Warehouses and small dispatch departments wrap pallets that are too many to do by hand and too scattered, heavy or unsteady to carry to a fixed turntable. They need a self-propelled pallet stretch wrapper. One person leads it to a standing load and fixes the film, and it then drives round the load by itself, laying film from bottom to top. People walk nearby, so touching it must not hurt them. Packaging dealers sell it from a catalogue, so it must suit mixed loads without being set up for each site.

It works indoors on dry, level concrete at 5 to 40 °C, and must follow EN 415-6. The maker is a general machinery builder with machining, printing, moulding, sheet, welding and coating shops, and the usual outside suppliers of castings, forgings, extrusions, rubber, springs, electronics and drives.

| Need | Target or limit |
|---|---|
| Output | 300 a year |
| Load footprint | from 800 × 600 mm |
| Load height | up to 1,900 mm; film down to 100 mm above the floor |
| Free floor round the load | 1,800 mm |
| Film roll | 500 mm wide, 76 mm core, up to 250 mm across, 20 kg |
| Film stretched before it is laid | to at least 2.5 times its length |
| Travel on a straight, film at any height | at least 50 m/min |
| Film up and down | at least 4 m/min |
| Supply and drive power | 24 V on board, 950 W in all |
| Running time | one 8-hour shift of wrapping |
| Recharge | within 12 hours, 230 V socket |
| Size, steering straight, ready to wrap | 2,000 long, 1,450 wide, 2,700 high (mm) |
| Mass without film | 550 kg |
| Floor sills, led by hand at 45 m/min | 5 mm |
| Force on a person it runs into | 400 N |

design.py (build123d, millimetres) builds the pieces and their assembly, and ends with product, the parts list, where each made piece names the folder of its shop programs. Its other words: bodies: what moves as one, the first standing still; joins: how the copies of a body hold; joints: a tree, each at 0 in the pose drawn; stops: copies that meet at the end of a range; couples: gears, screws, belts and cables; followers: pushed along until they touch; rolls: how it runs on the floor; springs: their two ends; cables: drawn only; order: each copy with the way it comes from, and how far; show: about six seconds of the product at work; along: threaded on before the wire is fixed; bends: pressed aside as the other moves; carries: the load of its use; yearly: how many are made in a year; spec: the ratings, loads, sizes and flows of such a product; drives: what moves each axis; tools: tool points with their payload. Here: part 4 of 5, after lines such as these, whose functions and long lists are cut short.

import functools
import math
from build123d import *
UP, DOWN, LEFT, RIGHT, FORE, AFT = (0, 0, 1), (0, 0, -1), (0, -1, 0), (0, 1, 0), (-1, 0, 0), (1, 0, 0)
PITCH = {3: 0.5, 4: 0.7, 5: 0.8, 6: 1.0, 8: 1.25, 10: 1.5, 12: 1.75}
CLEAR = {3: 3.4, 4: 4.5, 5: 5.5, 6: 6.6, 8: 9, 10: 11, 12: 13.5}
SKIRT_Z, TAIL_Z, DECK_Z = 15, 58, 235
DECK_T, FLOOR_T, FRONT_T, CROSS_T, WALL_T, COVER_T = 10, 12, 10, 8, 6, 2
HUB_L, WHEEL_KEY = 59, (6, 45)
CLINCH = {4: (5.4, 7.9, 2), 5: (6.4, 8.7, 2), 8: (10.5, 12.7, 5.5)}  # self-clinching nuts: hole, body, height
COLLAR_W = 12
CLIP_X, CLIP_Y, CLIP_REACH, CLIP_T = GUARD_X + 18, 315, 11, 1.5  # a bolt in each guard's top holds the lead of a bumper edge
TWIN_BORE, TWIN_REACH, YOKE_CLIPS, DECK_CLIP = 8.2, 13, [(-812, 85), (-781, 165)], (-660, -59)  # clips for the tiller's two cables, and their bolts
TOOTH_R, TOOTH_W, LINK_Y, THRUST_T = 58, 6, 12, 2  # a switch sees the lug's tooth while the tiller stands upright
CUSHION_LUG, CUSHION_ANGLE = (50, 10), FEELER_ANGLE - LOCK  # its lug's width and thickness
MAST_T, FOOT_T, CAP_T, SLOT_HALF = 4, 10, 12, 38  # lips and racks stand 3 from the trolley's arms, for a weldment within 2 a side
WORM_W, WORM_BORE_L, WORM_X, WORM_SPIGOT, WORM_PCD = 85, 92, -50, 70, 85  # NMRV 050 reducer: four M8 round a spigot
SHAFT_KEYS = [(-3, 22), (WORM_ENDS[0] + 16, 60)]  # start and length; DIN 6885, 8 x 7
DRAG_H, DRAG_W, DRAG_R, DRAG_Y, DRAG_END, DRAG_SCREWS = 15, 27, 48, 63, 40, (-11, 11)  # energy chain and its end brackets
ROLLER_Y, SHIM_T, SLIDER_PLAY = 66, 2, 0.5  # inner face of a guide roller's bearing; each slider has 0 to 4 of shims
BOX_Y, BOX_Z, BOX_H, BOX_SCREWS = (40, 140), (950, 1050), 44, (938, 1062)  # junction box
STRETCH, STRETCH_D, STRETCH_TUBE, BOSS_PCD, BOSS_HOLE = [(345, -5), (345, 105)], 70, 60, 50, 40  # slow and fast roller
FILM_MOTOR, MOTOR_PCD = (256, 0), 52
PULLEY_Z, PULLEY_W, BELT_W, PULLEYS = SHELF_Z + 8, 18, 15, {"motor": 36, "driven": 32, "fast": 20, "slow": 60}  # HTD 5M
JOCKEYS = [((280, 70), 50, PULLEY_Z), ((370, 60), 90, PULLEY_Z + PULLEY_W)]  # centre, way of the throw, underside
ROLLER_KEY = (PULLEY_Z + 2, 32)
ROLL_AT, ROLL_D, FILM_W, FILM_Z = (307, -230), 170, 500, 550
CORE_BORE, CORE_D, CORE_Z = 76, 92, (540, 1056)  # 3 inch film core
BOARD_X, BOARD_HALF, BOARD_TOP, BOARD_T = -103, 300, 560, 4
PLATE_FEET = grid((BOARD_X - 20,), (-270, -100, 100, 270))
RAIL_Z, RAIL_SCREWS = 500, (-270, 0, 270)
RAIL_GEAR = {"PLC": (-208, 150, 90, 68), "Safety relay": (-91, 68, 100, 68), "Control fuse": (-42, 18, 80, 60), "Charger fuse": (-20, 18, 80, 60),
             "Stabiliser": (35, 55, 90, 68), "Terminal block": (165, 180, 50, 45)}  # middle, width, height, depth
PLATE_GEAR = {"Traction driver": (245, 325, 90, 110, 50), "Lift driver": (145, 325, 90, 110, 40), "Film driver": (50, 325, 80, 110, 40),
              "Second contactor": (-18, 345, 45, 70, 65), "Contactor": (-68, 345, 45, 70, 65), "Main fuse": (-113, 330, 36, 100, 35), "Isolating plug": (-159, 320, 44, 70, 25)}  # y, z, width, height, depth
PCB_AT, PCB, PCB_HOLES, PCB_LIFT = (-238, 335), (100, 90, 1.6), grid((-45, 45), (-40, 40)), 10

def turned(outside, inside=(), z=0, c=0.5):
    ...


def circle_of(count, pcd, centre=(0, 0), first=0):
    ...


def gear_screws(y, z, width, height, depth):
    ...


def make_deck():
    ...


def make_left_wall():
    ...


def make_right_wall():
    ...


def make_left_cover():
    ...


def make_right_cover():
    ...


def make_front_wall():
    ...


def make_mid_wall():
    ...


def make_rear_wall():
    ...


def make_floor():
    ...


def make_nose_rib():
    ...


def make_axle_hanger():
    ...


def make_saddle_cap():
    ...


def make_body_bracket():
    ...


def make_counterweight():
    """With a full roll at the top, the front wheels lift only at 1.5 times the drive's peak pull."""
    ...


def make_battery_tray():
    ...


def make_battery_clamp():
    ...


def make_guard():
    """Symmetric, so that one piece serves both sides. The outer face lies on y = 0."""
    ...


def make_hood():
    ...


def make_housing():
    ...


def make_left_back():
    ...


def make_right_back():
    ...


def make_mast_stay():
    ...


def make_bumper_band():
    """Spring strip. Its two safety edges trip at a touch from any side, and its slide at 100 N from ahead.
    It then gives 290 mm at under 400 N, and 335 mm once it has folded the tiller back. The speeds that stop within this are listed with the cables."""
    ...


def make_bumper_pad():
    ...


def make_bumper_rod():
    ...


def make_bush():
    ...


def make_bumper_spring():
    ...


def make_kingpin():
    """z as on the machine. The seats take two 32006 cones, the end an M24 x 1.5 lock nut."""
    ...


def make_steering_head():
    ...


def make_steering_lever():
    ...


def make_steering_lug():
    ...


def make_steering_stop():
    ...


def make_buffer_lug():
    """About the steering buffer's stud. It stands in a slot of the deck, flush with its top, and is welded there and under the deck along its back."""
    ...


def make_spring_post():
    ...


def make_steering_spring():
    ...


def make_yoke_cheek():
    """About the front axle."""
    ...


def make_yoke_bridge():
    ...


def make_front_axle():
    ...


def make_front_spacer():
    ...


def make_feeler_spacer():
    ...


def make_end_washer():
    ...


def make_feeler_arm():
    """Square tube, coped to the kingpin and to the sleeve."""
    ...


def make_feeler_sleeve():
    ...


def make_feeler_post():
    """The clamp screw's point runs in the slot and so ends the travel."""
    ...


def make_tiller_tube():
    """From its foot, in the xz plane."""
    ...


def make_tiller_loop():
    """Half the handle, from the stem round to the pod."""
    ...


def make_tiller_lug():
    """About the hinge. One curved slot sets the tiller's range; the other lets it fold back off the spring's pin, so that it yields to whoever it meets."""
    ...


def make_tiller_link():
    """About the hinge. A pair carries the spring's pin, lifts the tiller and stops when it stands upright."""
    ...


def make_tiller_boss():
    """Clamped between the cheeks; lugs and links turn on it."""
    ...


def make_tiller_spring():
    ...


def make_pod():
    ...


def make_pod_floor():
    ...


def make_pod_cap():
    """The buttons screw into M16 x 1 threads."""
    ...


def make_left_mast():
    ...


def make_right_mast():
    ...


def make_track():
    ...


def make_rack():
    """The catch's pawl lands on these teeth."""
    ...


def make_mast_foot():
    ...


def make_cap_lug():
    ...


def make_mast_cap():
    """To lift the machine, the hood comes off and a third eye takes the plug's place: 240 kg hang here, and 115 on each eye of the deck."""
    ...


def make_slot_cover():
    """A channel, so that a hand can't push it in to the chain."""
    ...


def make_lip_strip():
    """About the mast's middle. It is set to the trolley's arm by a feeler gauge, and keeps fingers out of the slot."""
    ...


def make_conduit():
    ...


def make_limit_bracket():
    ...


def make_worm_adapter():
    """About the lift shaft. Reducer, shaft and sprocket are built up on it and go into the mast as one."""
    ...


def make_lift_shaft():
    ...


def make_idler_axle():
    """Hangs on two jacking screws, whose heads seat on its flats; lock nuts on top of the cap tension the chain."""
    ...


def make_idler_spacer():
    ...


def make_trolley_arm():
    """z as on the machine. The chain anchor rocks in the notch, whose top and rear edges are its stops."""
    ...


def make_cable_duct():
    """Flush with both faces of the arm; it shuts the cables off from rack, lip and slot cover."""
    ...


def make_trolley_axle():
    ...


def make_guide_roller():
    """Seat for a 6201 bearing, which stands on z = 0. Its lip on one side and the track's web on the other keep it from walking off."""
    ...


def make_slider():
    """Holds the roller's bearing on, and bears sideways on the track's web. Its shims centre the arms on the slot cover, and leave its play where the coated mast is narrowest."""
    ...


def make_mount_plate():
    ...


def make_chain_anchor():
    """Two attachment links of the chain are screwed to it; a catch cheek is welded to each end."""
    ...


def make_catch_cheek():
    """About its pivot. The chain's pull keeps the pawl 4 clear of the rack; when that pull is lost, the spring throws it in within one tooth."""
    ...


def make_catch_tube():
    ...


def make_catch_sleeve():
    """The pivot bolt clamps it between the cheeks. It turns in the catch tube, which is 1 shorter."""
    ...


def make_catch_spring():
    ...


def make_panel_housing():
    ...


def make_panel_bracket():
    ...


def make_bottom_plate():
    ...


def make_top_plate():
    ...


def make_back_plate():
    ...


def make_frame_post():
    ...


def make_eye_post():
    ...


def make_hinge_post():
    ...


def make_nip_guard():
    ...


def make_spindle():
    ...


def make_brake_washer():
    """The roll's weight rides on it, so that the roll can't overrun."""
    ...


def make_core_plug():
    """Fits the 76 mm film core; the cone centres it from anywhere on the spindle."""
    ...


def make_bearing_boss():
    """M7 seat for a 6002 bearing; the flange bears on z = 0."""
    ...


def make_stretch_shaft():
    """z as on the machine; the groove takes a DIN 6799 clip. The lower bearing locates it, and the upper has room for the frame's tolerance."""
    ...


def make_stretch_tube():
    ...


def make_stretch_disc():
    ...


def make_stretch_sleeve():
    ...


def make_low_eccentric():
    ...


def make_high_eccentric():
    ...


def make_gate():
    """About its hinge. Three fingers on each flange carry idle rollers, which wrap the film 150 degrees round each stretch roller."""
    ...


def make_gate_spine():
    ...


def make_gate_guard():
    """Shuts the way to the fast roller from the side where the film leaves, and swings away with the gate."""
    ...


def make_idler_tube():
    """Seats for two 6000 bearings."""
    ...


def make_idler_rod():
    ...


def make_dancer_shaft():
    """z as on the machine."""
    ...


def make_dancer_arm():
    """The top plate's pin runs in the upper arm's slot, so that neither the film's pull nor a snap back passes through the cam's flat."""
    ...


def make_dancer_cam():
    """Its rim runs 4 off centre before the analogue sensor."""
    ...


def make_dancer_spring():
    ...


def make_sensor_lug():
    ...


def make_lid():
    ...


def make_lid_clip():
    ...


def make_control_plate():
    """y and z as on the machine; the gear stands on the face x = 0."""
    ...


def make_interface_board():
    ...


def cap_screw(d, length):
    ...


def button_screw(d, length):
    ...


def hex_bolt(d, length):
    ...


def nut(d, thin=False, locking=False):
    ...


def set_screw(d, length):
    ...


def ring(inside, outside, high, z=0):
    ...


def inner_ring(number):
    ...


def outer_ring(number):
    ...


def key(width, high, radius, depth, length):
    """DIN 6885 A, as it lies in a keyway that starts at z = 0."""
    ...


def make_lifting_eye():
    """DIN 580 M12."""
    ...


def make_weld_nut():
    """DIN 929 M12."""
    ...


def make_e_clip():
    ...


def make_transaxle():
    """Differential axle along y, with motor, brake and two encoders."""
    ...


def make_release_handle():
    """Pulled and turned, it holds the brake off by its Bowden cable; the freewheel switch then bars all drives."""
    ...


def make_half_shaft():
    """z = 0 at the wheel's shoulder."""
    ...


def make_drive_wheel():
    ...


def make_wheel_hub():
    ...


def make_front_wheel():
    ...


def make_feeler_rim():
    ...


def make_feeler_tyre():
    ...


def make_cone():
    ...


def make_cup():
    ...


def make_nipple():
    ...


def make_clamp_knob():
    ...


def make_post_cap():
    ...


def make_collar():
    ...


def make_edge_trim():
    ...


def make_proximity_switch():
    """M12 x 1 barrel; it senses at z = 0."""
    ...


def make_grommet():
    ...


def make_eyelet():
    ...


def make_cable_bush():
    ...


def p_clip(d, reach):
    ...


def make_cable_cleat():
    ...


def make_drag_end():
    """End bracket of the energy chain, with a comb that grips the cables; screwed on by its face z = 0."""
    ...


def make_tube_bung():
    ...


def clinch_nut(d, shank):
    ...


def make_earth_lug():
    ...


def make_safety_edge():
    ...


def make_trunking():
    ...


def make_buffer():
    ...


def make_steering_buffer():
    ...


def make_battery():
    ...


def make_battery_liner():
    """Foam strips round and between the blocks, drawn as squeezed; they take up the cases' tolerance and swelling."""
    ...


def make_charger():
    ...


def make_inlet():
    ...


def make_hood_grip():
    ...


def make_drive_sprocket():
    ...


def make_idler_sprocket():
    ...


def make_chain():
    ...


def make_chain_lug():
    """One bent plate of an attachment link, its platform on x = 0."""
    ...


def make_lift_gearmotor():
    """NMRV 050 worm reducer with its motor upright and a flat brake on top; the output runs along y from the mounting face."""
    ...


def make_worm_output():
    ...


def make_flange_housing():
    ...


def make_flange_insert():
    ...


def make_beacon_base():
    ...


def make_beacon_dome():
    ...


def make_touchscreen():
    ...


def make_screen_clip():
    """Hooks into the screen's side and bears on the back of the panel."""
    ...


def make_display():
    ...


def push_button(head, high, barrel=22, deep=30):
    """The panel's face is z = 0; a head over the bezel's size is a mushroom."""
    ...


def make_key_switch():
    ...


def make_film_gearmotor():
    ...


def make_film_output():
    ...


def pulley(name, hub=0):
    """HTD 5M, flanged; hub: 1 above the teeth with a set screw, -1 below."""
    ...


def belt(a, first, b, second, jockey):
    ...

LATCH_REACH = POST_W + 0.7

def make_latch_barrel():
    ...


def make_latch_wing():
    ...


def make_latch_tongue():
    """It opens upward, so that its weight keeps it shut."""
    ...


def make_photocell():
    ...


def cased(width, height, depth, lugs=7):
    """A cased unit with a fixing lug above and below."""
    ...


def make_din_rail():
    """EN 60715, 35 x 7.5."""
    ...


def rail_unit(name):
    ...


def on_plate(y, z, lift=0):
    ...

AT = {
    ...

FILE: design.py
    # control plate
    "Control plate": [Pos(BOARD_X, 0, 0)],
    "Plate screw": [Pos(*p, DECK_Z + BOARD_T) for p in PLATE_FEET],
    "DIN rail": [on_plate(0, RAIL_Z)],
    "Rail screw": [on_plate(y, RAIL_Z, 1) for y in RAIL_SCREWS],
    **{name: [on_plate(gear[0], RAIL_Z)] for name, gear in RAIL_GEAR.items()},
    **{name: [on_plate(*gear[:2])] for name, gear in PLATE_GEAR.items()},
    "Gear screw": [on_plate(*p, 3) for gear in PLATE_GEAR.values() for p in gear_screws(*gear)],
    "Standoff": [on_plate(PCB_AT[0] + y, PCB_AT[1] + z, -BOARD_T) for y, z in PCB_HOLES],
    "Interface board": [on_plate(*PCB_AT, PCB_LIFT - BOARD_T)],
    "Board screw": [on_plate(PCB_AT[0] + y, PCB_AT[1] + z, PCB_LIFT - BOARD_T + PCB[2]) for y, z in PCB_HOLES],
}
AT.update({f"{name} outer": AT[f"{name} inner"] for name in ("Front", "Feeler", "Sprocket", "Roller", "Stretch", "Idler", "Jockey")})


def placed(name, piece):
    return [place * piece for place in AT[name]]


if __name__ == "__main__":
    assembly = Compound(children=[
        *placed("Deck", make_deck()),  # Deck
        *placed("Left wall", make_left_wall()),  # Left wall
        *placed("Right wall", make_right_wall()),  # Right wall
        *placed("Front wall", make_front_wall()),  # Front wall
        *placed("Mid wall", make_mid_wall()),  # Mid wall
        *placed("Rear wall", make_rear_wall()),  # Rear wall
        *placed("Floor", make_floor()),  # Floor
        *placed("Nose rib", make_nose_rib()),  # Nose rib
        *placed("Axle hanger", make_axle_hanger()),  # Axle hanger
        *placed("Saddle cap", make_saddle_cap()),  # Saddle cap
        *placed("Saddle bolt", cap_screw(10, 70)),  # Saddle bolt
        *placed("Body bracket", make_body_bracket()),  # Body bracket
        *placed("Counterweight", make_counterweight()),  # Counterweight
        *placed("Weight bolt", hex_bolt(10, 70)),  # Weight bolt
        *placed("Lifting eye", make_lifting_eye()),  # Lifting eye
        *placed("Eye nut", nut(12, thin=True)),  # Eye nut
        *placed("Left cover", make_left_cover()),  # Left cover
        *placed("Right cover", make_right_cover()),  # Right cover
        *placed("Cover screw", button_screw(6, 8)),  # Cover screw
        *placed("Inlet", make_inlet()),  # Inlet
        *placed("Inlet screw", button_screw(3, 10)),  # Inlet screw
        *placed("Inlet nut", nut(3, locking=True)),  # Inlet nut
        *placed("Earth lug", make_earth_lug()),  # Earth lug
        *placed("Earth screw", cap_screw(5, 10)),  # Earth screw
        *placed("Charger", make_charger()),  # Charger
        *placed("Charger screw", cap_screw(5, 10)),  # Charger screw
        *placed("Battery tray", make_battery_tray()),  # Battery tray
        *placed("Battery liner", make_battery_liner()),  # Battery liner
        *placed("Battery", make_battery()),  # Battery
        *placed("Battery clamp", make_battery_clamp()),  # Battery clamp
        *placed("Tie rod", turned([(8, 0)], z=-250, c=0.6)),  # Tie rod
        *placed("Tie nut", nut(8, locking=True)),  # Tie nut
        *placed("Grommet", make_grommet()),  # Grommet
        *placed("Eyelet", make_eyelet()),  # Eyelet
        *placed("Cable bush", make_cable_bush()),  # Cable bush
        *placed("Transaxle", make_transaxle()),  # Transaxle
        *placed("Release handle", make_release_handle()),  # Release handle
        *placed("Half shaft", make_half_shaft()),  # Half shaft
        *placed("Wheel key", key(6, 6, 10, 3.5, WHEEL_KEY[1])),  # Wheel key
        *placed("Drive wheel", make_drive_wheel()),  # Drive wheel
        *placed("Wheel hub", make_wheel_hub()),  # Wheel hub
        *placed("Hub washer", ring(8.4, 34, 3)),  # Hub washer
        *placed("Lock washer", ring(8.7, 13.5, 2.5)),  # Lock washer
        *placed("Hub bolt", hex_bolt(8, 20)),  # Hub bolt
        *placed("Hood", make_hood()),  # Hood
        *placed("Hood grip", make_hood_grip()),  # Hood grip
        *placed("Hood screw", button_screw(5, 8)),  # Hood screw
        *placed("Housing", make_housing()),  # Housing
        *placed("Left back", make_left_back()),  # Left back
        *placed("Right back", make_right_back()),  # Right back
        *placed("Housing screw", button_screw(5, 8)),  # Housing screw
        *placed("Mast stay", make_mast_stay()),  # Mast stay
        *placed("Stay screw", button_screw(4, 8)),  # Stay screw
        *placed("Stay top screw", button_screw(5, 8)),  # Stay top screw
        *placed("Key switch", make_key_switch()),  # Key switch
        *placed("Guard", make_guard()),  # Guard
        *placed("Guard bolt", cap_screw(8, 12)),  # Guard bolt
        *placed("Stop bolt", hex_bolt(8, 16)),  # Stop bolt
        *placed("Stop nut", nut(8, locking=True)),  # Stop nut
        *placed("Lead clip", p_clip(4, CLIP_REACH)),  # Lead clip
        *placed("Lead bolt", button_screw(6, 16)),  # Lead bolt
        *placed("Lead nut", nut(6, locking=True)),  # Lead nut
        *placed("Bush", make_bush()),  # Bush
        *placed("Bumper band", make_bumper_band()),  # Bumper band
        *placed("Edge trim", make_edge_trim()),  # Edge trim
        *placed("Bumper pad", make_bumper_pad()),  # Bumper pad
        *placed("Pad screw", button_screw(6, 8)),  # Pad screw
        *placed("Bumper rod", make_bumper_rod()),  # Bumper rod
        *placed("Collar", make_collar()),  # Collar
        *placed("Collar screw", set_screw(6, 8)),  # Collar screw
        *placed("Bumper spring", make_bumper_spring()),  # Bumper spring
        *placed("Bumper switch", make_proximity_switch()),  # Bumper switch
        *placed("Switch nut", nut(12, thin=True)),  # Switch nut
        *placed("Steering head", make_steering_head()),  # Steering head
        *placed("Head screw", cap_screw(8, 20)),  # Head screw
        *placed("Grease nipple", make_nipple()),  # Grease nipple
        *placed("King cone", make_cone()),  # King cone
        *placed("King cup", make_cup()),  # King cup
        *placed("Kingpin", make_kingpin()),  # Kingpin
        *placed("Steering lever", make_steering_lever()),  # Steering lever
        *placed("King nut", nut(24, locking=True)),  # King nut
        *placed("Steering lug", make_steering_lug()),  # Steering lug
        *placed("Steering switch", make_proximity_switch()),  # Steering switch
        *placed("Steering stop", make_steering_stop()),  # Steering stop
        *placed("Buffer lug", make_buffer_lug()),  # Buffer lug
        *placed("Steering buffer", make_steering_buffer()),  # Steering buffer
        *placed("Spring post", make_spring_post()),  # Spring post
        *placed("Spring bolt", cap_screw(10, 60)),  # Spring bolt
        *placed("Spring nut", nut(10)),  # Spring nut
        *placed("Steering spring", make_steering_spring()),  # Steering spring
        *placed("Yoke cheek", make_yoke_cheek()),  # Yoke cheek
        *placed("Yoke bridge", make_yoke_bridge()),  # Yoke bridge
        *placed("Twin clip", p_clip(TWIN_BORE, TWIN_REACH)),  # Twin clip
        *placed("Twin bolt", button_screw(6, 20)),  # Twin bolt
        *placed("Twin nut", nut(6, locking=True)),  # Twin nut
        *placed("Front axle", make_front_axle()),  # Front axle
        *placed("Front wheel", make_front_wheel()),  # Front wheel
        *placed("Front inner", inner_ring(6004)),  # Front inner
        *placed("Front spacer", make_front_spacer()),  # Front spacer
        *placed("End washer", make_end_washer()),  # End washer
        *placed("End screw", button_screw(8, 16)),  # End screw
        *placed("Feeler arm", make_feeler_arm()),  # Feeler arm
        *placed("Feeler sleeve", make_feeler_sleeve()),  # Feeler sleeve
        *placed("Feeler post", make_feeler_post()),  # Feeler post
        *placed("Post cap", make_post_cap()),  # Post cap
        *placed("Clamp knob", make_clamp_knob()),  # Clamp knob
        *placed("Feeler rim", make_feeler_rim()),  # Feeler rim
        *placed("Feeler tyre", make_feeler_tyre()),  # Feeler tyre
        *placed("Feeler inner", inner_ring(6203)),  # Feeler inner
        *placed("Feeler spacer", make_feeler_spacer()),  # Feeler spacer
        *placed("Tiller tube", make_tiller_tube()),  # Tiller tube
        *placed("Tube bung", make_tube_bung()),  # Tube bung
        *placed("Tiller loop", make_tiller_loop()),  # Tiller loop
        *placed("Tiller lug", make_tiller_lug()),  # Tiller lug
        *placed("Tiller link", make_tiller_link()),  # Tiller link
        *placed("Tiller switch", make_proximity_switch()),  # Tiller switch
        *placed("Tiller boss", make_tiller_boss()),  # Tiller boss
        *placed("Tiller pin", turned([(10, 45)], c=1)),  # Tiller pin
        *placed("Tiller spring", make_tiller_spring()),  # Tiller spring
        *placed("Hinge washer", ring(20.5, 32, THRUST_T)),  # Hinge washer
        *placed("Hinge bolt", hex_bolt(12, 90)),  # Hinge bolt
        *placed("Hinge nut", nut(12, locking=True)),  # Hinge nut
        *placed("Cross bolt", hex_bolt(10, 80)),  # Cross bolt
        *placed("Cross nut", nut(10, locking=True)),  # Cross nut
        *placed("Pod floor", make_pod_floor()),  # Pod floor
        *placed("Pod", make_pod()),  # Pod
        *placed("Pod cap", make_pod_cap()),  # Pod cap
        *placed("Pod screw", button_screw(4, 10)),  # Pod screw
        *placed("Tiller button", push_button(13, 5, 16, 28)),  # Tiller button
        *placed("Mast foot", make_mast_foot()),  # Mast foot
        *placed("Left mast", make_left_mast()),  # Left mast
        *placed("Right mast", make_right_mast()),  # Right mast
        *placed("Track", make_track()),  # Track
        *placed("Rack", make_rack()),  # Rack
        *placed("Cap lug", make_cap_lug()),  # Cap lug
        *placed("Mast nut", clinch_nut(8, MAST_T)),  # Mast nut
        *placed("Sheet nut", clinch_nut(5, COVER_T)),  # Sheet nut
        *placed("Trunking", make_trunking()),  # Trunking
        *placed("Conduit", make_conduit()),  # Conduit
        *placed("Drag end", make_drag_end()),  # Drag end
        *placed("Drag screw", button_screw(4, 12)),  # Drag screw
        *placed("Foot bolt", hex_bolt(10, 20)),  # Foot bolt
        *placed("Mast cap", make_mast_cap()),  # Mast cap
        *placed("Weld nut", make_weld_nut()),  # Weld nut
        *placed("Hole plug", turned([(CLEAR[12] + 0.3, 0), (17, 1.5)], z=-7)),  # Hole plug
        *placed("Cap screw", button_screw(8, 20)),  # Cap screw
        *placed("Slot cover", make_slot_cover()),  # Slot cover
        *placed("Strip foot screw", button_screw(5, 16)),  # Strip foot screw
        *placed("Strip top screw", button_screw(5, 16)),  # Strip top screw
        *placed("Lip strip", make_lip_strip()),  # Lip strip
        *placed("Lip screw", button_screw(4, 6)),  # Lip screw
        *placed("Buffer", make_buffer()),  # Buffer
        *placed("Limit bracket", make_limit_bracket()),  # Limit bracket
        *placed("Limit switch", make_proximity_switch()),  # Limit switch
        *placed("Lift gearmotor", make_lift_gearmotor()),  # Lift gearmotor
        *placed("Worm output", make_worm_output()),  # Worm output
        *placed("Worm bolt", cap_screw(8, 16)),  # Worm bolt
        *placed("Worm adapter", make_worm_adapter()),  # Worm adapter
        *placed("Adapter bolt", cap_screw(8, 20)),  # Adapter bolt
        *placed("Lift shaft", make_lift_shaft()),  # Lift shaft
        *placed("Sprocket key", key(8, 7, 12.5, 4, SHAFT_KEYS[0][1])),  # Sprocket key
        *placed("Worm key", key(8, 7, 12.5, 4, SHAFT_KEYS[1][1])),  # Worm key
        *placed("Drive sprocket", make_drive_sprocket()),  # Drive sprocket
        *placed("Sprocket screw", set_screw(6, 12)),  # Sprocket screw
        *placed("Flange housing", make_flange_housing()),  # Flange housing
        *placed("Flange insert", make_flange_insert()),  # Flange insert
        *placed("Insert screw", set_screw(5, 6)),  # Insert screw
        *placed("Flange screw", cap_screw(8, 20)),  # Flange screw
        *placed("Idler axle", make_idler_axle()),  # Idler axle
        *placed("Idler spacer", make_idler_spacer()),  # Idler spacer
        *placed("Idler sprocket", make_idler_sprocket()),  # Idler sprocket
        *placed("Sprocket inner", inner_ring(6203)),  # Sprocket inner
        *placed("Jack screw", hex_bolt(8, 100)),  # Jack screw
        *placed("Jack nut", nut(8, locking=True)),  # Jack nut
        *placed("Chain", make_chain()),  # Chain
        *placed("Beacon base", make_beacon_base()),  # Beacon base
        *placed("Beacon dome", make_beacon_dome()),  # Beacon dome
        *placed("Beacon screw", cap_screw(5, 12)),  # Beacon screw
        *placed("Panel housing", make_panel_housing()),  # Panel housing
        *placed("Panel bracket", make_panel_bracket()),  # Panel bracket
        *placed("Panel screw", button_screw(4, 8)),  # Panel screw
        *placed("Touchscreen", make_touchscreen()),  # Touchscreen
        *placed("Screen clip", make_screen_clip()),  # Screen clip
        *placed("Display", make_display()),  # Display
        *placed("Start button", push_button(24, 9)),  # Start button
        *placed("Stop button", push_button(38, 24)),  # Stop button
        *placed("Button nut", ring(22, 29, 6)),  # Button nut
        *placed("Trolley arm", make_trolley_arm()),  # Trolley arm
        *placed("Trolley axle", make_trolley_axle()),  # Trolley axle
        *placed("Mount plate", make_mount_plate()),  # Mount plate
        *placed("Cable duct", make_cable_duct()),  # Cable duct
        *placed("Cable cleat", make_cable_cleat()),  # Cable cleat
        *placed("Cleat screw", button_screw(4, 12)),  # Cleat screw
        *placed("Chain anchor", make_chain_anchor()),  # Chain anchor
        *placed("Catch cheek", make_catch_cheek()),  # Catch cheek
        *placed("Catch tube", make_catch_tube()),  # Catch tube
        *placed("Catch sleeve", make_catch_sleeve()),  # Catch sleeve
        *placed("Catch bolt", hex_bolt(12, 110)),  # Catch bolt
        *placed("Catch nut", nut(12, locking=True)),  # Catch nut
        *placed("Catch spring", make_catch_spring()),  # Catch spring
        *placed("Catch post", button_screw(6, 25)),  # Catch post
        *placed("Chain lug", make_chain_lug()),  # Chain lug
        *placed("Anchor screw", cap_screw(4, 8)),  # Anchor screw
        *placed("Guide roller", make_guide_roller()),  # Guide roller
        *placed("Roller inner", inner_ring(6201)),  # Roller inner
        *placed("Slider shim", ring(5.3, 17, SHIM_T)),  # Slider shim
        *placed("Slider", make_slider()),  # Slider
        *placed("Slider screw", button_screw(5, 16)),  # Slider screw
        *placed("Bottom plate", make_bottom_plate()),  # Bottom plate
        *placed("Top plate", make_top_plate()),  # Top plate
        *placed("Back plate", make_back_plate()),  # Back plate
        *placed("Frame post", make_frame_post()),  # Frame post
        *placed("Eye post", make_eye_post()),  # Eye post
        *placed("Hinge post", make_hinge_post()),  # Hinge post
        *placed("Post screw", button_screw(8, 20)),  # Post screw
        *placed("Clip screw", button_screw(8, 10)),  # Clip screw
        *placed("Mount bolt", cap_screw(8, 16)),  # Mount bolt
        *placed("Nip guard", make_nip_guard()),  # Nip guard
        *placed("Spindle", make_spindle()),  # Spindle
        *placed("Brake washer", make_brake_washer()),  # Brake washer
        *placed("Core plug", make_core_plug()),  # Core plug
        *placed("Film core", ring(CORE_BORE, CORE_D, CORE_Z[1] - CORE_Z[0])),  # Film core
        *placed("Film", ring(CORE_D, ROLL_D, FILM_W)),  # Film
        *placed("Bearing boss", make_bearing_boss()),  # Bearing boss
        *placed("Boss screw", button_screw(5, 10)),  # Boss screw
        *placed("Stretch inner", inner_ring(6002)),  # Stretch inner
        *placed("Stretch shaft", make_stretch_shaft()),  # Stretch shaft
        *placed("Stretch tube", make_stretch_tube()),  # Stretch tube
        *placed("Stretch disc", make_stretch_disc()),  # Stretch disc
        *placed("Stretch sleeve", make_stretch_sleeve()),  # Stretch sleeve
        *placed("Roller key", key(4, 4, 6, 2.5, ROLLER_KEY[1])),  # Roller key
        *placed("Pulley clip", make_e_clip()),  # Pulley clip
        *placed("Slow pulley", pulley("slow", -1)),  # Slow pulley
        *placed("Fast pulley", pulley("fast")),  # Fast pulley
        *placed("Driven pulley", pulley("driven")),  # Driven pulley
        *placed("Motor pulley", pulley("motor", 1)),  # Motor pulley
        *placed("Pulley screw", set_screw(5, 8)),  # Pulley screw
        *placed("Motor belt", belt(FILM_MOTOR, "motor", STRETCH[1], "driven", JOCKEYS[0])),  # Motor belt
        *placed("Stretch belt", belt(STRETCH[1], "fast", STRETCH[0], "slow", JOCKEYS[1])),  # Stretch belt
        *placed("Low eccentric", make_low_eccentric()),  # Low eccentric
        *placed("High eccentric", make_high_eccentric()),  # High eccentric
        *placed("Low jockey screw", button_screw(5, 35)),  # Low jockey screw
        *placed("High jockey screw", button_screw(5, 50)),  # High jockey screw
        *placed("Jockey inner", inner_ring(6002)),  # Jockey inner
        *placed("Film gearmotor", make_film_gearmotor()),  # Film gearmotor
        *placed("Film output", make_film_output()),  # Film output
        *placed("Motor screw", button_screw(5, 16)),  # Motor screw
        *placed("Gate", make_gate()),  # Gate
        *placed("Gate spine", make_gate_spine()),  # Gate spine
        *placed("Gate guard", make_gate_guard()),  # Gate guard
        *placed("Gate stop", turned([(10, 18)], c=1)),  # Gate stop
        *placed("Gate switch", make_proximity_switch()),  # Gate switch
        *placed("Latch barrel", make_latch_barrel()),  # Latch barrel
        *placed("Latch wing", make_latch_wing()),  # Latch wing
        *placed("Latch nut", ring(19, 26, 5)),  # Latch nut
        *placed("Latch tongue", make_latch_tongue()),  # Latch tongue
        *placed("Latch screw", button_screw(5, 10)),  # Latch screw
        *placed("Idler tube", make_idler_tube()),  # Idler tube
        *placed("Idler rod", make_idler_rod()),  # Idler rod
        *placed("Idler inner", inner_ring(6000)),  # Idler inner
        *placed("Idler screw", button_screw(5, 12)),  # Idler screw
        *placed("Dancer shaft", make_dancer_shaft()),  # Dancer shaft
        *placed("Dancer arm", make_dancer_arm()),  # Dancer arm
        *placed("Dancer cam", make_dancer_cam()),  # Dancer cam
        *placed("Cam washer", ring(5.3, 15, 1.2)),  # Cam washer
        *placed("Cam screw", button_screw(5, 10)),  # Cam screw
        *placed("Cam stop", turned([(10, 18)], c=1)),  # Cam stop
        *placed("Cam pin", cap_screw(6, 20)),  # Cam pin
        *placed("Anchor pin", cap_screw(6, 35)),  # Anchor pin
        *placed("Pin nut", nut(6)),  # Pin nut
        *placed("Dancer spring", make_dancer_spring()),  # Dancer spring
        *placed("Sensor lug", make_sensor_lug()),  # Sensor lug
        *placed("Dancer sensor", make_proximity_switch()),  # Dancer sensor
        *placed("Photocell", make_photocell()),  # Photocell
        *placed("Eye screw", cap_screw(3, 18)),  # Eye screw
        *placed("Junction box", cased(BOX_Y[1] - BOX_Y[0], BOX_Z[1] - BOX_Z[0], BOX_H, BOX_Z[0] - BOX_SCREWS[0])),  # Junction box
        *placed("Box screw", button_screw(4, 8)),  # Box screw
        *placed("Lid clip", make_lid_clip()),  # Lid clip
        *placed("Clip nut", clinch_nut(4, 0.9)),  # Clip nut
        *placed("Safety edge", make_safety_edge()),  # Safety edge
        *placed("Lid", make_lid()),  # Lid
        *placed("Lid screw", button_screw(4, 6)),  # Lid screw
        *placed("Control plate", make_control_plate()),  # Control plate
        *placed("Plate screw", cap_screw(6, 12)),  # Plate screw
        *placed("DIN rail", make_din_rail()),  # DIN rail
        *placed("Rail screw", button_screw(4, 6)),  # Rail screw
        *placed("PLC", rail_unit("PLC")),  # PLC
        *placed("Safety relay", rail_unit("Safety relay")),  # Safety relay
        *placed("Control fuse", rail_unit("Control fuse")),  # Control fuse
        *placed("Charger fuse", rail_unit("Charger fuse")),  # Charger fuse
        *placed("Stabiliser", rail_unit("Stabiliser")),  # Stabiliser
        *placed("Terminal block", rail_unit("Terminal block")),  # Terminal block
        *placed("Traction driver", cased(*PLATE_GEAR["Traction driver"][2:])),  # Traction driver
        *placed("Lift driver", cased(*PLATE_GEAR["Lift driver"][2:])),  # Lift driver
        *placed("Film driver", cased(*PLATE_GEAR["Film driver"][2:])),  # Film driver
        *placed("Contactor", cased(*PLATE_GEAR["Contactor"][2:])),  # Contactor
        *placed("Second contactor", cased(*PLATE_GEAR["Second contactor"][2:])),  # Second contactor
        *placed("Main fuse", cased(*PLATE_GEAR["Main fuse"][2:])),  # Main fuse
        *placed("Isolating plug", cased(*PLATE_GEAR["Isolating plug"][2:])),  # Isolating plug
        *placed("Gear screw", cap_screw(4, 8)),  # Gear screw
        *placed("Standoff", ring(3, 4.2, PCB_LIFT)),  # Standoff
        *placed("Interface board", make_interface_board()),  # Interface board
        *placed("Board screw", button_screw(3, 6)),  # Board screw
        *placed("Front outer", outer_ring(6004)),  # Front outer
        *placed("Feeler outer", outer_ring(6203)),  # Feeler outer
        *placed("Sprocket outer", outer_ring(6203)),  # Sprocket outer
        *placed("Roller outer", outer_ring(6201)),  # Roller outer
        *placed("Stretch outer", outer_ring(6002)),  # Stretch outer
        *placed("Idler outer", outer_ring(6000)),  # Idler outer
        *placed("Jockey outer", outer_ring(6002)),  # Jockey outer
    ])


# ================================================================ the product
def each(name, *numbers):
    """Names of these copies of a piece; of all, if none is given."""
    return [f"{name}-{k}" for k in numbers or range(1, len(AT[name]) + 1)]


def every(*names):
    return [copy for name in names for copy in ([name] if name[-1].isdigit() else each(name))]


def joined(how, first, *others):
    """Joins copies pair by pair where they are as many, else shares the more out evenly, in order, among the fewer."""
    a, out = every(first), []
    for b in map(every, others):
        out += [[a[k * len(a) // len(b)], copy, how] for k, copy in enumerate(b)] if len(b) >= len(a) else [[copy, b[k * len(b) // len(a)], how] for k, copy in enumerate(a)]
    return out


def made(name, material, finish):
    return {"folder": name.lower().replace(" ", "_"), "material": material, "finish": finish}


def bought(what, finish, material, grams, threads=None, **more):
    return {"bought": what, "finish": finish, "material": material, "grams": grams, **({"threads": threads} if threads else {}), **more}


def female(d, start, way, length, pitch=None):
    return [{"male": False, "d": d, "pitch": pitch or PITCH[d], "from": list(start), "to": list(Vector(start) + Vector(way) * length)}]


def male(*sizes):
    return [{**female(*sizes)[0], "male": True}]


def put(what, way=None, travel=60, **more):
    names = [what] if isinstance(what, str) else what
    return {"put": [c for n in names for c in ([n] if n[0] == "@" else every(n))], **({"from": list(way), "travel": travel} if way else {}), **more}


def along(what, *moves):
    return put(what, path=[list(m) for m in moves])


def group(name, *steps):
    return {"group": name, "steps": list(steps)}


def hinge(name, on, point, axis, **more):
    return {"name": name, "type": "hinge", "on": on, "moves": name, "at": list(point), "axis": list(axis), **more}


def slide(name, on, point, axis, span, **more):
    return {**hinge(name, on, point, axis, **more), "type": "slide", "range": list(span)}


def rings(name, *numbers):
    return [f"{name} {side}-{k}" for k in numbers for side in ("inner", "outer")]


def screwed(name, *numbers, travel=40):
    """Screws or nuts go in along their own axes; those that share a direction make one step. On moving links, those with no lock nut or washer take threadlocker."""
    ways = {}
    for copy in each(name, *numbers):
        way = Plane(AT[name][int(copy.rpartition("-")[2]) - 1]).z_dir
        ways.setdefault(tuple(round(c, 4) + 0.0 for c in way), []).append(copy)
    return [put(copies, way, travel) for way, copies in ways.items()]


S235, S355, DC01, C45, FREE, ALU = "mild steel S235", "structural steel S355", "steel DC01", "steel C45", "free-cutting steel 11SMnPb30", "aluminium 6061-T6"
BLUE, GREY, ZINC, BLACKENED = "#1b2f96 paint", "#bfc1c5 paint", "zinc steel", "blackened steel"
TRANSAXLE = "differential transaxle, DC motor 24 V 400 W, 28:1 gearbox, spring-applied brake 6 N m with release lever and two-pole freewheel switch, encoder, second sin/cos safety encoder"
LIFT_MOTOR = "worm gearmotor NMRV 050, DC motor 24 V 350 W, 80:1 self-locking reducer, spring-applied brake 4 N m, encoder"
FILM_MOTOR_UNIT = "planetary gearmotor, DC motor 24 V 200 W, 10:1"
DRIVE_WHEEL, FEELER_WHEEL = "drive wheel 220 x 70, solid tyre on a ribbed centre, keyed hub 20", "wheel 250 x 70, soft tyre on a nylon rim, seats for two 6203"
TAPER_BEARING, FLANGE_BEARING = "sealed taper roller bearing 32006, 30 x 55 x 17", "flange bearing KFL005, bore 25, with locking collar"
BEACON, TOUCHSCREEN = "LED beacon 24 V 3 W, red", "touchscreen 7 inch 24 V 5 W, with panel clamps"
CAM_LATCH, FILM_ROLL = "quarter-turn wing latch 19 mm", "roll of stretch film 500 wide on a 76 mm core"

PIECES = {
    **{name: made(name, S235, BLUE) for name in ("Deck", "Left wall", "Right wall", "Front wall", "Mid wall", "Rear wall", "Floor", "Nose rib", "Axle hanger", "Body bracket", "Battery tray",
       "Mast stay", "Guard", "Steering lever", "Steering stop", "Spring post", "Yoke cheek", "Yoke bridge", "Front axle", "Feeler arm", "Feeler sleeve", "Tiller tube",
       "Tiller loop", "Tiller lug", "Pod floor", "Pod", "Mast foot", "Left mast", "Right mast", "Track", "Cap lug", "Mast cap", "Trolley arm", "Trolley axle", "Mount plate",
       "Bottom plate", "Top plate", "Back plate", "Frame post", "Eye post", "Gate", "Gate spine", "Sensor lug", "Conduit", "Counterweight", "Steering lug", "Limit bracket",
       "Panel bracket", "Catch tube", "Nip guard", "Gate guard", "Cable duct", "Spindle", "Buffer lug")},
    **{name: made(name, S355, BLUE) for name in ("Rack", "Kingpin")},
    **{name: made(name, S235, ZINC) for name in ("Battery clamp", "Bumper pad", "Bumper rod", "Steering head", "Front spacer", "Feeler spacer", "Idler spacer", "Worm adapter",
       "Tiller link", "Tiller boss", "Catch sleeve", "Stretch shaft", "Stretch tube", "Stretch disc", "Dancer shaft", "Dancer arm", "Dancer cam", "Lid clip")},
    **{name: made(name, S355, ZINC) for name in ("Saddle cap", "Chain anchor", "Catch cheek", "Latch tongue")},
    **{name: made(name, DC01, BLUE) for name in ("Left cover", "Right cover", "Housing", "Left back", "Right back", "Slot cover", "Lip strip")},
    "Hood": made("Hood", "ABS", "#b9bbc0 plastic"),
    **{name: made(name, "acetal (POM)", "black plastic") for name in ("Bush", "Slider")},
    "Bumper band": made("Bumper band", "spring steel", GREY),
    **{name: made(name, "spring steel", "steel") for name in ("Bumper spring", "Steering spring", "Tiller spring", "Dancer spring", "Catch spring")},
    **{name: made(name, FREE, ZINC) for name in ("End washer", "Idler axle", "Hinge post", "Idler rod", "Low eccentric", "High eccentric")},
    **{name: made(name, C45, BLACKENED) for name in ("Feeler post", "Lift shaft")},
    "Pod cap": made("Pod cap", ALU, BLUE),
    "Panel housing": made("Panel housing", "ABS", "#b4b6bb plastic"),
    "Guide roller": made("Guide roller", "PA6", "#e8e0c8 plastic"),
    **{name: made(name, "PA6", "#c89a62 plastic") for name in ("Brake washer", "Core plug")},
    **{name: made(name, ALU, "aluminium") for name in ("Bearing boss", "Idler tube")},
    "Stretch sleeve": made("Stretch sleeve", "TPU", "#3a3a3c rubber"),
    "Lid": made("Lid", DC01, GREY),
    "Control plate": made("Control plate", "galvanised steel DX51D", ZINC),
    "Interface board": made("Interface board", "FR4", "green"),
    "Saddle bolt": {"bought": "ISO4762 M10x70"},
    "Cover screw": {"bought": "ISO7380 M6x8", "finish": ZINC},
    "Inlet screw": {"bought": "ISO7380 M3x10"},
    "Inlet nut": {"bought": "ISO10511 M3"},
    "Earth screw": {"bought": "ISO4762 M5x10"},
    "Charger screw": {"bought": "ISO4762 M5x10"},
    "Tie rod": {"bought": "ROD M8x250"},
    "Tie nut": {"bought": "ISO7040 M8"},
    "Hub bolt": {"bought": "ISO4017 M8x20"},
    "Hood screw": {"bought": "ISO7380 M5x8", "finish": ZINC},
    "Housing screw": {"bought": "ISO7380 M5x8"},
    "Stay screw": {"bought": "ISO7380 M4x8"},
    "Stay top screw": {"bought": "ISO7380 M5x8"},
    "Guard bolt": {"bought": "ISO4762 M8x12"},
    "Stop bolt": {"bought": "ISO4017 M8x16"},
    "Stop nut": {"bought": "ISO7040 M8"},
    "Lead bolt": {"bought": "ISO7380 M6x16", "finish": ZINC},
    "Lead nut": {"bought": "ISO7040 M6"},
    "Weight bolt": {"bought": "ISO4017 M10x70"},
    "Eye nut": {"bought": "ISO4035 M12"},
    "Twin bolt": {"bought": "ISO7380 M6x20"},
    "Twin nut": {"bought": "ISO7040 M6"},
    "Pad screw": {"bought": "ISO7380 M6x8", "finish": ZINC},
    "Collar screw": {"bought": "ISO4026 M6x8"},
    "Switch nut": {"bought": "ISO4035 M12x1"},
    "Head screw": {"bought": "ISO4762 M8x20"},
    "King nut": {"bought": "ISO10511 M24x1.5"},
    "Spring bolt": {"bought": "ISO4762 M10x60"},
    "Spring nut": {"bought": "ISO4032 M10"},
    "Front inner": {"bought": "BEARING 6004"},
    "End screw": {"bought": "ISO7380 M8x16"},
    "Feeler inner": {"bought": "BEARING 6203"},
    "Tiller pin": {"bought": "ISO2338 10x45"},
    "Hinge nut": {"bought": "ISO7040 M12"},
    "Cross bolt": {"bought": "ISO4017 M10x80"},
    "Cross nut": {"bought": "ISO7040 M10"},
    "Pod screw": {"bought": "ISO7380 M4x10"},
    "Foot bolt": {"bought": "ISO4017 M10x20"},
    "Cap screw": {"bought": "ISO7380 M8x20"},
    "Strip foot screw": {"bought": "ISO7380 M5x16"},
    "Strip top screw": {"bought": "ISO7380 M5x16"},
    "Worm bolt": {"bought": "ISO4762 M8x16"},
    "Adapter bolt": {"bought": "ISO4762 M8x20"},
    "Drag screw": {"bought": "ISO7380 M4x12"},
    "Catch nut": {"bought": "ISO7040 M12"},
    "Catch post": {"bought": "ISO7380 M6x25"},
    "Sprocket screw": {"bought": "ISO4026 M6x12"},
    "Insert screw": {"bought": "ISO4026 M5x6"},
    "Flange screw": {"bought": "ISO4762 M8x20"},
    "Sprocket inner": {"bought": "BEARING 6203"},
    "Jack screw": {"bought": "ISO4017 M8x100"},
    "Jack nut": {"bought": "ISO7040 M8"},
    "Beacon screw": {"bought": "ISO4762 M5x12"},
    "Panel screw": {"bought": "ISO7380 M4x8", "finish": ZINC},
    "Anchor screw": {"bought": "ISO4762 M4x8"},
    "Roller inner": {"bought": "BEARING 6201"},
    "Slider screw": {"bought": "ISO7380 M5x16"},
    "Cleat screw": {"bought": "ISO7380 M4x12"},
    "Lip screw": {"bought": "ISO7380 M4x6"},
    "Post screw": {"bought": "ISO7380 M8x20"},
    "Clip screw": {"bought": "ISO7380 M8x10"},
    "Mount bolt": {"bought": "ISO4762 M8x16"},
    "Boss screw": {"bought": "ISO7380 M5x10"},
    "Stretch inner": {"bought": "BEARING 6002"},
    "Pulley clip": {"bought": "DIN6799 9"},
    "Pulley screw": {"bought": "ISO4026 M5x8"},
    "Low jockey screw": {"bought": "ISO7380 M5x35"},
    "High jockey screw": {"bought": "ISO7380 M5x50"},
    "Jockey inner": {"bought": "BEARING 6002"},
    "Jockey outer": {"bought": "BEARING 6002"},
    "Motor screw": {"bought": "ISO7380 M5x16"},
    "Gate stop": {"bought": "ISO2338 10x18"},
    "Latch screw": {"bought": "ISO7380 M5x10"},
    "Idler inner": {"bought": "BEARING 6000"},
    "Idler screw": {"bought": "ISO7380 M5x12"},
    "Cam screw": {"bought": "ISO7380 M5x10"},
    "Cam stop": {"bought": "ISO2338 10x18"},
    "Cam pin": {"bought": "ISO4762 M6x20"},
    "Anchor pin": {"bought": "ISO4762 M6x35"},
    "Pin nut": {"bought": "ISO4032 M6"},
    "Eye screw": {"bought": "ISO4762 M3x18"},
    "Box screw": {"bought": "ISO7380 M4x8"},
    "Clip nut": {"bought": "CLINCH M4"},
    "Lid screw": {"bought": "ISO7380 M4x6"},
    "Plate screw": {"bought": "ISO4762 M6x12"},
    "Rail screw": {"bought": "ISO7380 M4x6"},
    "Gear screw": {"bought": "ISO4762 M4x8"},
    "Standoff": {"bought": "STANDOFF M3x10"},
    "Board screw": {"bought": "ISO7380 M3x6"},
    "Front outer": {"bought": "BEARING 6004"},
    "Feeler outer": {"bought": "BEARING 6203"},
    "Sprocket outer": {"bought": "BEARING 6203"},
    "Roller outer": {"bought": "BEARING 6201"},
    "Stretch outer": {"bought": "BEARING 6002"},
    "Idler outer": {"bought": "BEARING 6000"},
    "Inlet": bought("mains inlet 230 V 10 A, three pins, shrouded terminals", "black plastic", "plastic", 25),
    "Earth lug": bought("toothed ring terminal M5 for 1.5 mm2", "brass", "brass", 2),
    "Charger": bought("battery charger 230 V to 24 V 15 A, fused, with drive inhibit", "aluminium", "aluminium", 2200),
    "Battery": bought("sealed lead-acid battery 12 V 110 Ah", "#303236 plastic", "plastic", 33000),
    "Battery liner": bought("self-adhesive EPDM foam strip 30 x 8, by the metre", "black rubber", "EPDM foam", 60),
    "Grommet": bought("cable grommet 36 mm, push-in", "black rubber", "rubber", 6),
    "Eyelet": bought("cable grommet 12.5 mm, push-in", "black rubber", "rubber", 1),
    "Cable bush": bought("cable grommet 22 mm, push-in", "black rubber", "rubber", 2),

    "Lead clip": bought("P-clip for a 4 mm cable", "black plastic", "PA6", 1),
    "Twin clip": bought("P-clip for two 4 mm cables", "black plastic", "PA6", 2),
    "Cable cleat": bought("strain-relief bridge for four cables of 4 mm", "black plastic", "PA6", 3),
    "Lifting eye": bought("lifting eye bolt DIN 580 M12, 340 kg", ZINC, "steel", 180, male(12, (0, 0, 0), DOWN, 20.5)),
    "Weld nut": bought("hexagon weld nut DIN 929 M12, unplated", "steel", "steel", 14, female(12, (0, 0, 0), UP, 10)),
    "Hole plug": bought("blanking plug 13.5 mm, push-in", "black rubber", "rubber", 2),
    "Slider shim": bought("pack of shim washers 5.3 x 17, eight of 0.25", "steel", "steel", 3),
    "Drag end": bought("end bracket with strain relief for an energy chain 15 x 27, radius 48", "black plastic", "PA6", 25, [t for y in DRAG_SCREWS for t in female(4, (0, y, 0), DOWN, 9)]),
    "Release handle": bought("turn-to-lock T-handle with Bowden cable, M12 x 1", "red plastic", "steel", 90, male(12, (0, 0, 0), DOWN, 20, 1)),
    "Transaxle": bought(TRANSAXLE, "dark grey paint", "steel", 16000),
    "Half shaft": bought(TRANSAXLE, "steel", "steel", 480, female(8, (0, 0, HUB_L - 0.5), DOWN, 20)),
    "Wheel key": bought("parallel key DIN 6885 A 6x6x45", "steel", "steel", 12),
    "Drive wheel": bought(DRIVE_WHEEL, "black rubber", "rubber", 4200),
    "Wheel hub": bought(DRIVE_WHEEL, ZINC, "steel", 700),
    "Hub washer": bought("shaft end washer 8.4 x 34 x 3", BLACKENED, "steel", 20),
    "Lock washer": bought("wedge-locking washer pair DIN 25201-4 M8", ZINC, "steel", 2),
    "Hood grip": bought("recessed pull 400 x 32, clip-in", "#4a4b4e plastic", "plastic", 90),
    "Key switch": bought("key switch 22 mm, 24 V 10 A", "black plastic", "plastic", 45, male(22, (0, 0, 0), DOWN, 18, 1)),
    "Edge trim": bought("clip-on safety edge 14 x 21 for 1 to 2 mm strip, pressure-sensitive, 8.2 kohm", "black rubber", "rubber EPDM", 450),
    "Collar": bought("shaft collar DIN 705 A 16", ZINC, "steel", 38, female(6, (0, 14, COLLAR_W / 2), LEFT, 6)),
    "Bumper switch": bought("inductive safety switch M12 x 1, 24 V, normally closed", "chrome", "brass", 25, male(12, (0, 0, 0), DOWN, 32, 1)),
    **{name: bought("inductive safety switch M12 x 1, 24 V, two outputs", "chrome", "brass", 25, male(12, (0, 0, 0), DOWN, 32, 1)) for name in ("Tiller switch", "Steering switch", "Gate switch")},
    "Grease nipple": bought("grease nipple DIN 71412 A M6", ZINC, "steel", 4, male(6, (0, 0, 0), DOWN, 6)),
    "King cone": bought(TAPER_BEARING, "steel", "steel", 115),
    "King cup": bought(TAPER_BEARING, "steel", "steel", 55),
    "Front wheel": bought("wheel 180 x 50, polyurethane on cast iron, seats for two 6004", "black rubber", "cast iron", 3400),
    "Clamp knob": bought("star knob screw M8 with dog point", "black plastic", "steel", 30, male(8, (0, 0, 16), DOWN, 13)),
    "Feeler rim": bought(FEELER_WHEEL, "#1f9a62 plastic", "PA6", 450),
    "Feeler tyre": bought(FEELER_WHEEL, "black rubber", "rubber", 1100),
    "Post cap": bought("push-on cap for 20 mm bar", "black rubber", "rubber", 6),
    "Hinge bolt": bought("hexagon bolt M12 x 90 with plain shank, 8.8", ZINC, "steel", 92, male(12, (0, 0, -60), DOWN, 30)),
    "Hinge washer": bought("nylon thrust washer 20.5 x 32 x 2", "black plastic", "PA6", 1),
    "Catch bolt": bought("hexagon bolt M12 x 110 with plain shank, 8.8", ZINC, "steel", 110, male(12, (0, 0, -80), DOWN, 30)),
    "Tube bung": bought("tube end grommet for 35 x 2", "black rubber", "rubber", 12),
    "Tiller button": bought("push button 16 mm, 24 V, hold to run", "stainless steel", "steel", 15, male(16, (0, 0, 0), DOWN, 18, 1)),
    "Mast nut": bought("self-clinching nut M8", ZINC, "steel", 4, female(8, (0, 0, -MAST_T), UP, MAST_T + CLINCH[8][2])),
    "Sheet nut": bought("self-clinching nut M5", ZINC, "steel", 1, female(5, (0, 0, -COVER_T), UP, COVER_T + CLINCH[5][2])),
    "Trunking": bought("self-adhesive mini trunking 16 x 16", "white plastic", "PVC", 150),
    "Buffer": bought("rubber buffer 30 x 65 with M8 stud", "black rubber", "rubber", 65, male(8, (0, 0, 0), DOWN, 8)),
    "Steering buffer": bought("rubber buffer 40 x 40, 55 Shore A, with M8 stud", "black rubber", "rubber", 75, male(8, (0, 0, 0), DOWN, CUSHION_LUG[1])),
    "Limit switch": bought("inductive safety switch M12 x 1, 24 V, one closed and one open output", "chrome", "brass", 25, male(12, (0, 0, 0), DOWN, 32, 1)),
    "Lift gearmotor": bought(LIFT_MOTOR, "#8a8f96 paint", "aluminium", 9100, [t for x, z in circle_of(4, WORM_PCD, first=45) for t in female(8, (x, 0, z), RIGHT, 10)]),
    "Worm output": bought(LIFT_MOTOR, "steel", "steel", 360),
    "Sprocket key": bought("parallel key DIN 6885 A 8x7x22", "steel", "steel", 10),
    "Worm key": bought("parallel key DIN 6885 A 8x7x60", "steel", "steel", 25),
    "Drive sprocket": bought("sprocket 08B-1, 17 teeth, bore 25 keyed", BLACKENED, "steel", 420, female(6, (0, -26, 16), RIGHT, 13.5)),
    "Flange housing": bought(FLANGE_BEARING, ZINC, "zinc", 110),
    "Flange insert": bought(FLANGE_BEARING, "steel", "steel", 110, female(5, (0, 18, 22), LEFT, 5.5)),
    "Idler sprocket": bought("idler sprocket 08B-1, 17 teeth, seat for 6203", BLACKENED, "steel", 170),
    "Chain": bought("roller chain 08B-1, 312 links with two joining links", BLACKENED, "steel", 2750),
    "Chain lug": bought("plate of a K2 attachment link, 08B-1", BLACKENED, "steel", 7),
    "Beacon base": bought(BEACON, "white paint", "aluminium", 420),
    "Beacon dome": bought(BEACON, "#b5121b plastic", "plastic", 70),
    "Touchscreen": bought(TOUCHSCREEN, "#62666c plastic", "plastic", 480),
    "Screen clip": bought("panel fixing clip with screw, for a touchscreen", ZINC, "steel", 6),
    "Display": bought(TOUCHSCREEN, "#8fb0ea plastic", "glass", 50),
    "Start button": bought("push button 22 mm, green, 24 V, two open contacts", "#3cc46e plastic", "plastic", 30, male(22, (0, 0, 0), DOWN, 18, 1)),
    "Stop button": bought("emergency stop 22 mm, 38 mm mushroom, 24 V, two closed contacts", "#ee5a24 plastic", "plastic", 45, male(22, (0, 0, 0), DOWN, 18, 1)),
    "Button nut": bought("ring nut M22 x 1", "black plastic", "plastic", 4, female(22, (0, 0, 0), UP, 6, 1)),
    "Film core": bought(FILM_ROLL, "#c89a62 card", "card", 800, prop=True),
    "Film": bought(FILM_ROLL, "#ececec plastic", "LDPE", 7400, prop=True),
    "Roller key": bought("parallel key DIN 6885 A 4x4x32", "steel", "steel", 4),
    "Slow pulley": bought("toothed pulley HTD 5M-15, 60 teeth, bore 12 keyed", "aluminium", "aluminium", 350),
    "Fast pulley": bought("toothed pulley HTD 5M-15, 20 teeth, bore 12 keyed", "steel", "steel", 75),
    "Driven pulley": bought("toothed pulley HTD 5M-15, 32 teeth, bore 12 keyed", "aluminium", "aluminium", 85),
    "Motor pulley": bought("toothed pulley HTD 5M-15, 36 teeth, bore 12", "aluminium", "aluminium", 130, female(5, (0, 14, 1.5 * PULLEY_W), LEFT, 8)),
    "Motor belt": bought("toothed belt HTD 450-5M-15", "black rubber", "rubber", 27),
    "Stretch belt": bought("toothed belt HTD 440-5M-15", "black rubber", "rubber", 26),
    "Film gearmotor": bought(FILM_MOTOR_UNIT, "black paint", "steel", 3900, [t for p in circle_of(4, MOTOR_PCD, first=45) for t in female(5, (*p, 0), DOWN, 12)]),
    "Film output": bought(FILM_MOTOR_UNIT, "steel", "steel", 60),
    "Latch barrel": bought(CAM_LATCH, "black plastic", "zinc", 30, male(19, (0, 0, 0), DOWN, 18, 1)),
    "Latch wing": bought(CAM_LATCH, "black plastic", "zinc", 60, female(5, (0, 0, -LATCH_REACH - 3.8), UP, 12)),
    "Latch nut": bought("ring nut M19 x 1", ZINC, "steel", 8, female(19, (0, 0, 0), UP, 5, 1)),
    "Cam washer": bought("large washer ISO 7093 M5", ZINC, "steel", 2),
    "Dancer sensor": bought("inductive analogue sensor M12 x 1, 24 V, 0 to 10 V", "chrome", "brass", 25, male(12, (0, 0, 0), DOWN, 32, 1)),
    "Photocell": bought("diffuse photoelectric sensor 24 V, 1 m range", "black plastic", "plastic", 20),
    "Safety edge": bought("self-adhesive safety edge 16 x 16, made up as a frame with live corners, 8.2 kohm", "black rubber", "rubber EPDM", 260),
    "Junction box": bought("junction box 100 x 100 with terminals", "light grey plastic", "plastic", 220),
    "DIN rail": bought("mounting rail EN 60715 35 x 7.5", ZINC, "steel", 190),
    "PLC": bought("PLC 24 V, 16 inputs, 12 outputs, analogue and pulse inputs, on a rail clip", "#55595f plastic", "plastic", 520),
    "Safety relay": bought("configurable safety relay 24 V, category 3, with edge inputs, sin/cos speed monitor and two two-pole 2 A brake outputs, on a rail clip", "yellow plastic", "plastic", 480),
    "Control fuse": bought("fuse 7.5 A in a holder, on a rail clip", "grey plastic", "plastic", 60),
    "Charger fuse": bought("fuse 20 A in a holder, on a rail clip", "grey plastic", "plastic", 60),
    "Stabiliser": bought("DC-DC converter 24 V to 24 V 5 A, on a rail clip", "aluminium", "plastic", 480),
    "Terminal block": bought("fused terminal block 24 V 76 A, on a rail clip", "grey plastic", "plastic", 450),
    "Traction driver": bought("DC motor driver 24 V, 25 A, 70 A peak, with precharge", "black plastic", "plastic", 650),
    "Lift driver": bought("DC motor driver 24 V, 20 A, 50 A peak, with precharge", "black plastic", "plastic", 450),
    "Film driver": bought("DC motor driver 24 V, 12 A, 30 A peak, with precharge", "black plastic", "plastic", 350),
    **{name: bought("DC contactor 24 V 150 A with mirror contact", "#44474c plastic", "plastic", 480) for name in ("Contactor", "Second contactor")},
    "Main fuse": bought("fuse 80 A in a covered holder", "black plastic", "plastic", 140),
    "Isolating plug": bought("battery isolating plug, two poles, 120 A", "red plastic", "plastic", 160),
}

BODIES = {
    "frame": ["Deck-1"],
    **{name: [f"{n}-{k}" for n in ("Half shaft", "Wheel key", "Drive wheel", "Wheel hub", "Hub washer", "Lock washer", "Hub bolt")] for k, name in ((1, "left wheel"), (2, "right wheel"))},
    "bumper": every("Bumper band", "Edge trim", "Bumper pad", "Pad screw", "Bumper rod", "Collar", "Collar screw"),
    "steering": [*every("Kingpin", "King cone", "Steering lever", "King nut", "Spring bolt-2", "Spring nut-2", "Yoke cheek", "Yoke bridge", "Front axle", "Front inner", "Front spacer", "Feeler arm", "Feeler sleeve",
                        "Clamp knob", "Hinge washer", "Hinge bolt", "Hinge nut", "Cross bolt", "Cross nut", "Tiller spring", "Tiller boss", "Tiller switch", "Switch nut-7"),
                 *(copy for name in ("End washer", "End screw", "Twin clip", "Twin bolt", "Twin nut") for copy in each(name, 1, 2))],
    "left front wheel": ["Front wheel-1", *each("Front outer", 1, 2)],
    "right front wheel": ["Front wheel-2", *each("Front outer", 3, 4)],
    "feeler height": every("Feeler post", "Post cap", "Feeler inner", "Feeler spacer", "End washer-3", "End screw-3"),
    "feeler wheel": every("Feeler rim", "Feeler tyre", "Feeler outer"),
    "tiller": every("Tiller tube", "Tiller loop", "Tiller lug", "Tube bung", "Pod floor", "Pod", "Pod cap", "Pod screw", "Tiller button"),
    "tiller link": every("Tiller link", "Tiller pin"),
    "lift drive": every("Lift shaft", "Worm output", "Sprocket key", "Worm key", "Drive sprocket", "Sprocket screw", "Flange insert", "Insert screw", "Hub washer-3", "Lock washer-3", "Hub bolt-3"),
    "top sprocket": every("Idler sprocket", "Sprocket outer"),
    "lift": [*every("Trolley arm", "Trolley axle", "Mount plate", "Catch tube", "Catch post-1", "Pin nut-3", "Catch spring", "Drag end-2", "Cable bush-3", "Roller inner", "Slider", "Slider screw", "Bottom plate", "Top plate", "Back plate",
                    "Frame post", "Eye post", "Hinge post", "Post screw", "Clip screw", "Mount bolt", "Nip guard", "Spindle", "Brake washer", "Bearing boss", "Boss screw", "Stretch outer",
                    "Motor belt", "Stretch belt", "Film gearmotor", "Motor screw", "Gate stop", "Gate switch", "Cam stop", "Anchor pin", "Pin nut-2", "Dancer spring", "Sensor lug", "Dancer sensor", "Photocell",
                    "Eye screw", "Junction box", "Box screw", "Lid clip", "Clip nut", "Lid", "Lid screw", "Low eccentric", "High eccentric", "Low jockey screw", "High jockey screw", "Jockey inner",
                    "Safety edge", "Slider shim", "Cable duct", "Cable cleat", "Cleat screw"), *each("Bush", 7, 8), *each("Switch nut", 5, 6), *each("Eyelet", 4, 5, 6), *each("Drag screw", 3, 4)],
    "catch": every("Chain anchor", "Catch cheek", "Catch sleeve", "Catch bolt", "Catch nut", "Catch post-2", "Pin nut-4", "Chain lug", "Anchor screw"),
    **{f"jockey {k}": [f"Jockey outer-{k}"] for k in (1, 2, 3, 4)},
    **{f"guide roller {k}": [f"Guide roller-{k}", f"Roller outer-{k}"] for k in (1, 2, 3, 4)},
    "film roll": every("Film", "Film core", "Core plug"),
    "film drive": every("Film output", "Motor pulley", "Pulley screw"),
    **{name: [*(f"{n}-{k}" for n in ("Stretch shaft", "Stretch tube", "Stretch sleeve", "Roller key", "Pulley clip")), *each("Stretch disc", 2 * k - 1, 2 * k), *each("Stretch inner", k, k + 2), *every(*pulleys)]
       for k, name, pulleys in ((1, "slow roller", ["Slow pulley"]), (2, "fast roller", ["Fast pulley", "Driven pulley"]))},
    "gate": [*every("Gate", "Gate spine", "Gate guard", "Latch barrel", "Latch nut"), *each("Bush", 5, 6), *each("Idler rod", 1, 2, 3), *each("Idler inner", *range(1, 7)), *each("Idler screw", *range(1, 7))],
    "latch": every("Latch wing", "Latch tongue", "Cam washer-2", "Latch screw"),
    "dancer": [*every("Dancer shaft", "Dancer arm", "Dancer cam", "Cam washer-1", "Cam screw", "Cam pin", "Pin nut-1", "Idler rod-4"), *each("Idler inner", 7, 8), *each("Idler screw", 7, 8)],
    **{f"idle roller {k}": [f"Idler tube-{k}", *each("Idler outer", 2 * k - 1, 2 * k)] for k in (1, 2, 3, 4)},
}

JOINS = [
    # MIG fillets on the chassis
    *joined("weld", "Floor", "Front wall", "Mid wall", "Left wall", "Right wall", "Battery tray"),
    *joined("weld", "Deck", "Front wall", "Mid wall", "Rear wall", "Left wall", "Right wall", "Nose rib", "Axle hanger", "Body bracket", "Steering stop", "Buffer lug", "Spring post", "Steering lug"),
    *joined("weld", "Left wall", "Front wall", "Mid wall", "Rear wall"), *joined("weld", "Right wall", "Front wall", "Mid wall", "Rear wall"), *joined("weld", "Front wall", "Nose rib"),
    # TIG seams on the rear housing; MIG on yoke, tiller, bumper rods, mast, trolley and carriage
    *joined("weld", "Housing", "Left back", "Right back"),
    *joined("weld", "Yoke cheek", "Kingpin", "Front axle", "Yoke bridge"), *joined("weld", "Feeler arm", "Kingpin", "Feeler sleeve"),
    *joined("weld", "Tiller lug", "Tiller tube"), *joined("weld", "Pod floor", "Tiller tube", "Pod"), *joined("weld", "Tiller loop", "Tiller tube", "Pod"),
    *joined("weld", "Bumper pad", "Bumper rod"),
    *joined("weld", "Left mast", "Track-1", "Rack-1", "Cap lug-1", "Panel bracket", "Right mast", "Mast foot"), *joined("weld", "Right mast", "Track-2", "Rack-2", "Cap lug-2", "Conduit", "Mast foot"),
    *joined("weld", "Mast foot", "Limit bracket-1"), *joined("weld", "Mast cap", "Limit bracket-2", "Weld nut"), *joined("weld", "Chain anchor", "Catch cheek"),
    *joined("weld", "Trolley arm-1", "Trolley axle", "Mount plate", "Catch tube"), *joined("weld", "Trolley arm-2", "Trolley axle", "Mount plate", "Catch tube"),
    *joined("weld", "Bottom plate", "Frame post", "Eye post", "Back plate", "Nip guard", "Spindle"), *joined("weld", "Back plate", "Frame post-1", "Eye post", "Nip guard"), *joined("weld", "Top plate", "Sensor lug"),
    *joined("weld", "Gate", "Gate spine", "Gate guard"), *joined("weld", "Dancer shaft", "Dancer arm"), *joined("weld", "Stretch disc", "Stretch shaft", "Stretch tube"),
    *joined("solder", "Trolley arm-2", "Cable duct"),  # silver-brazed by torch along both edges, before coating
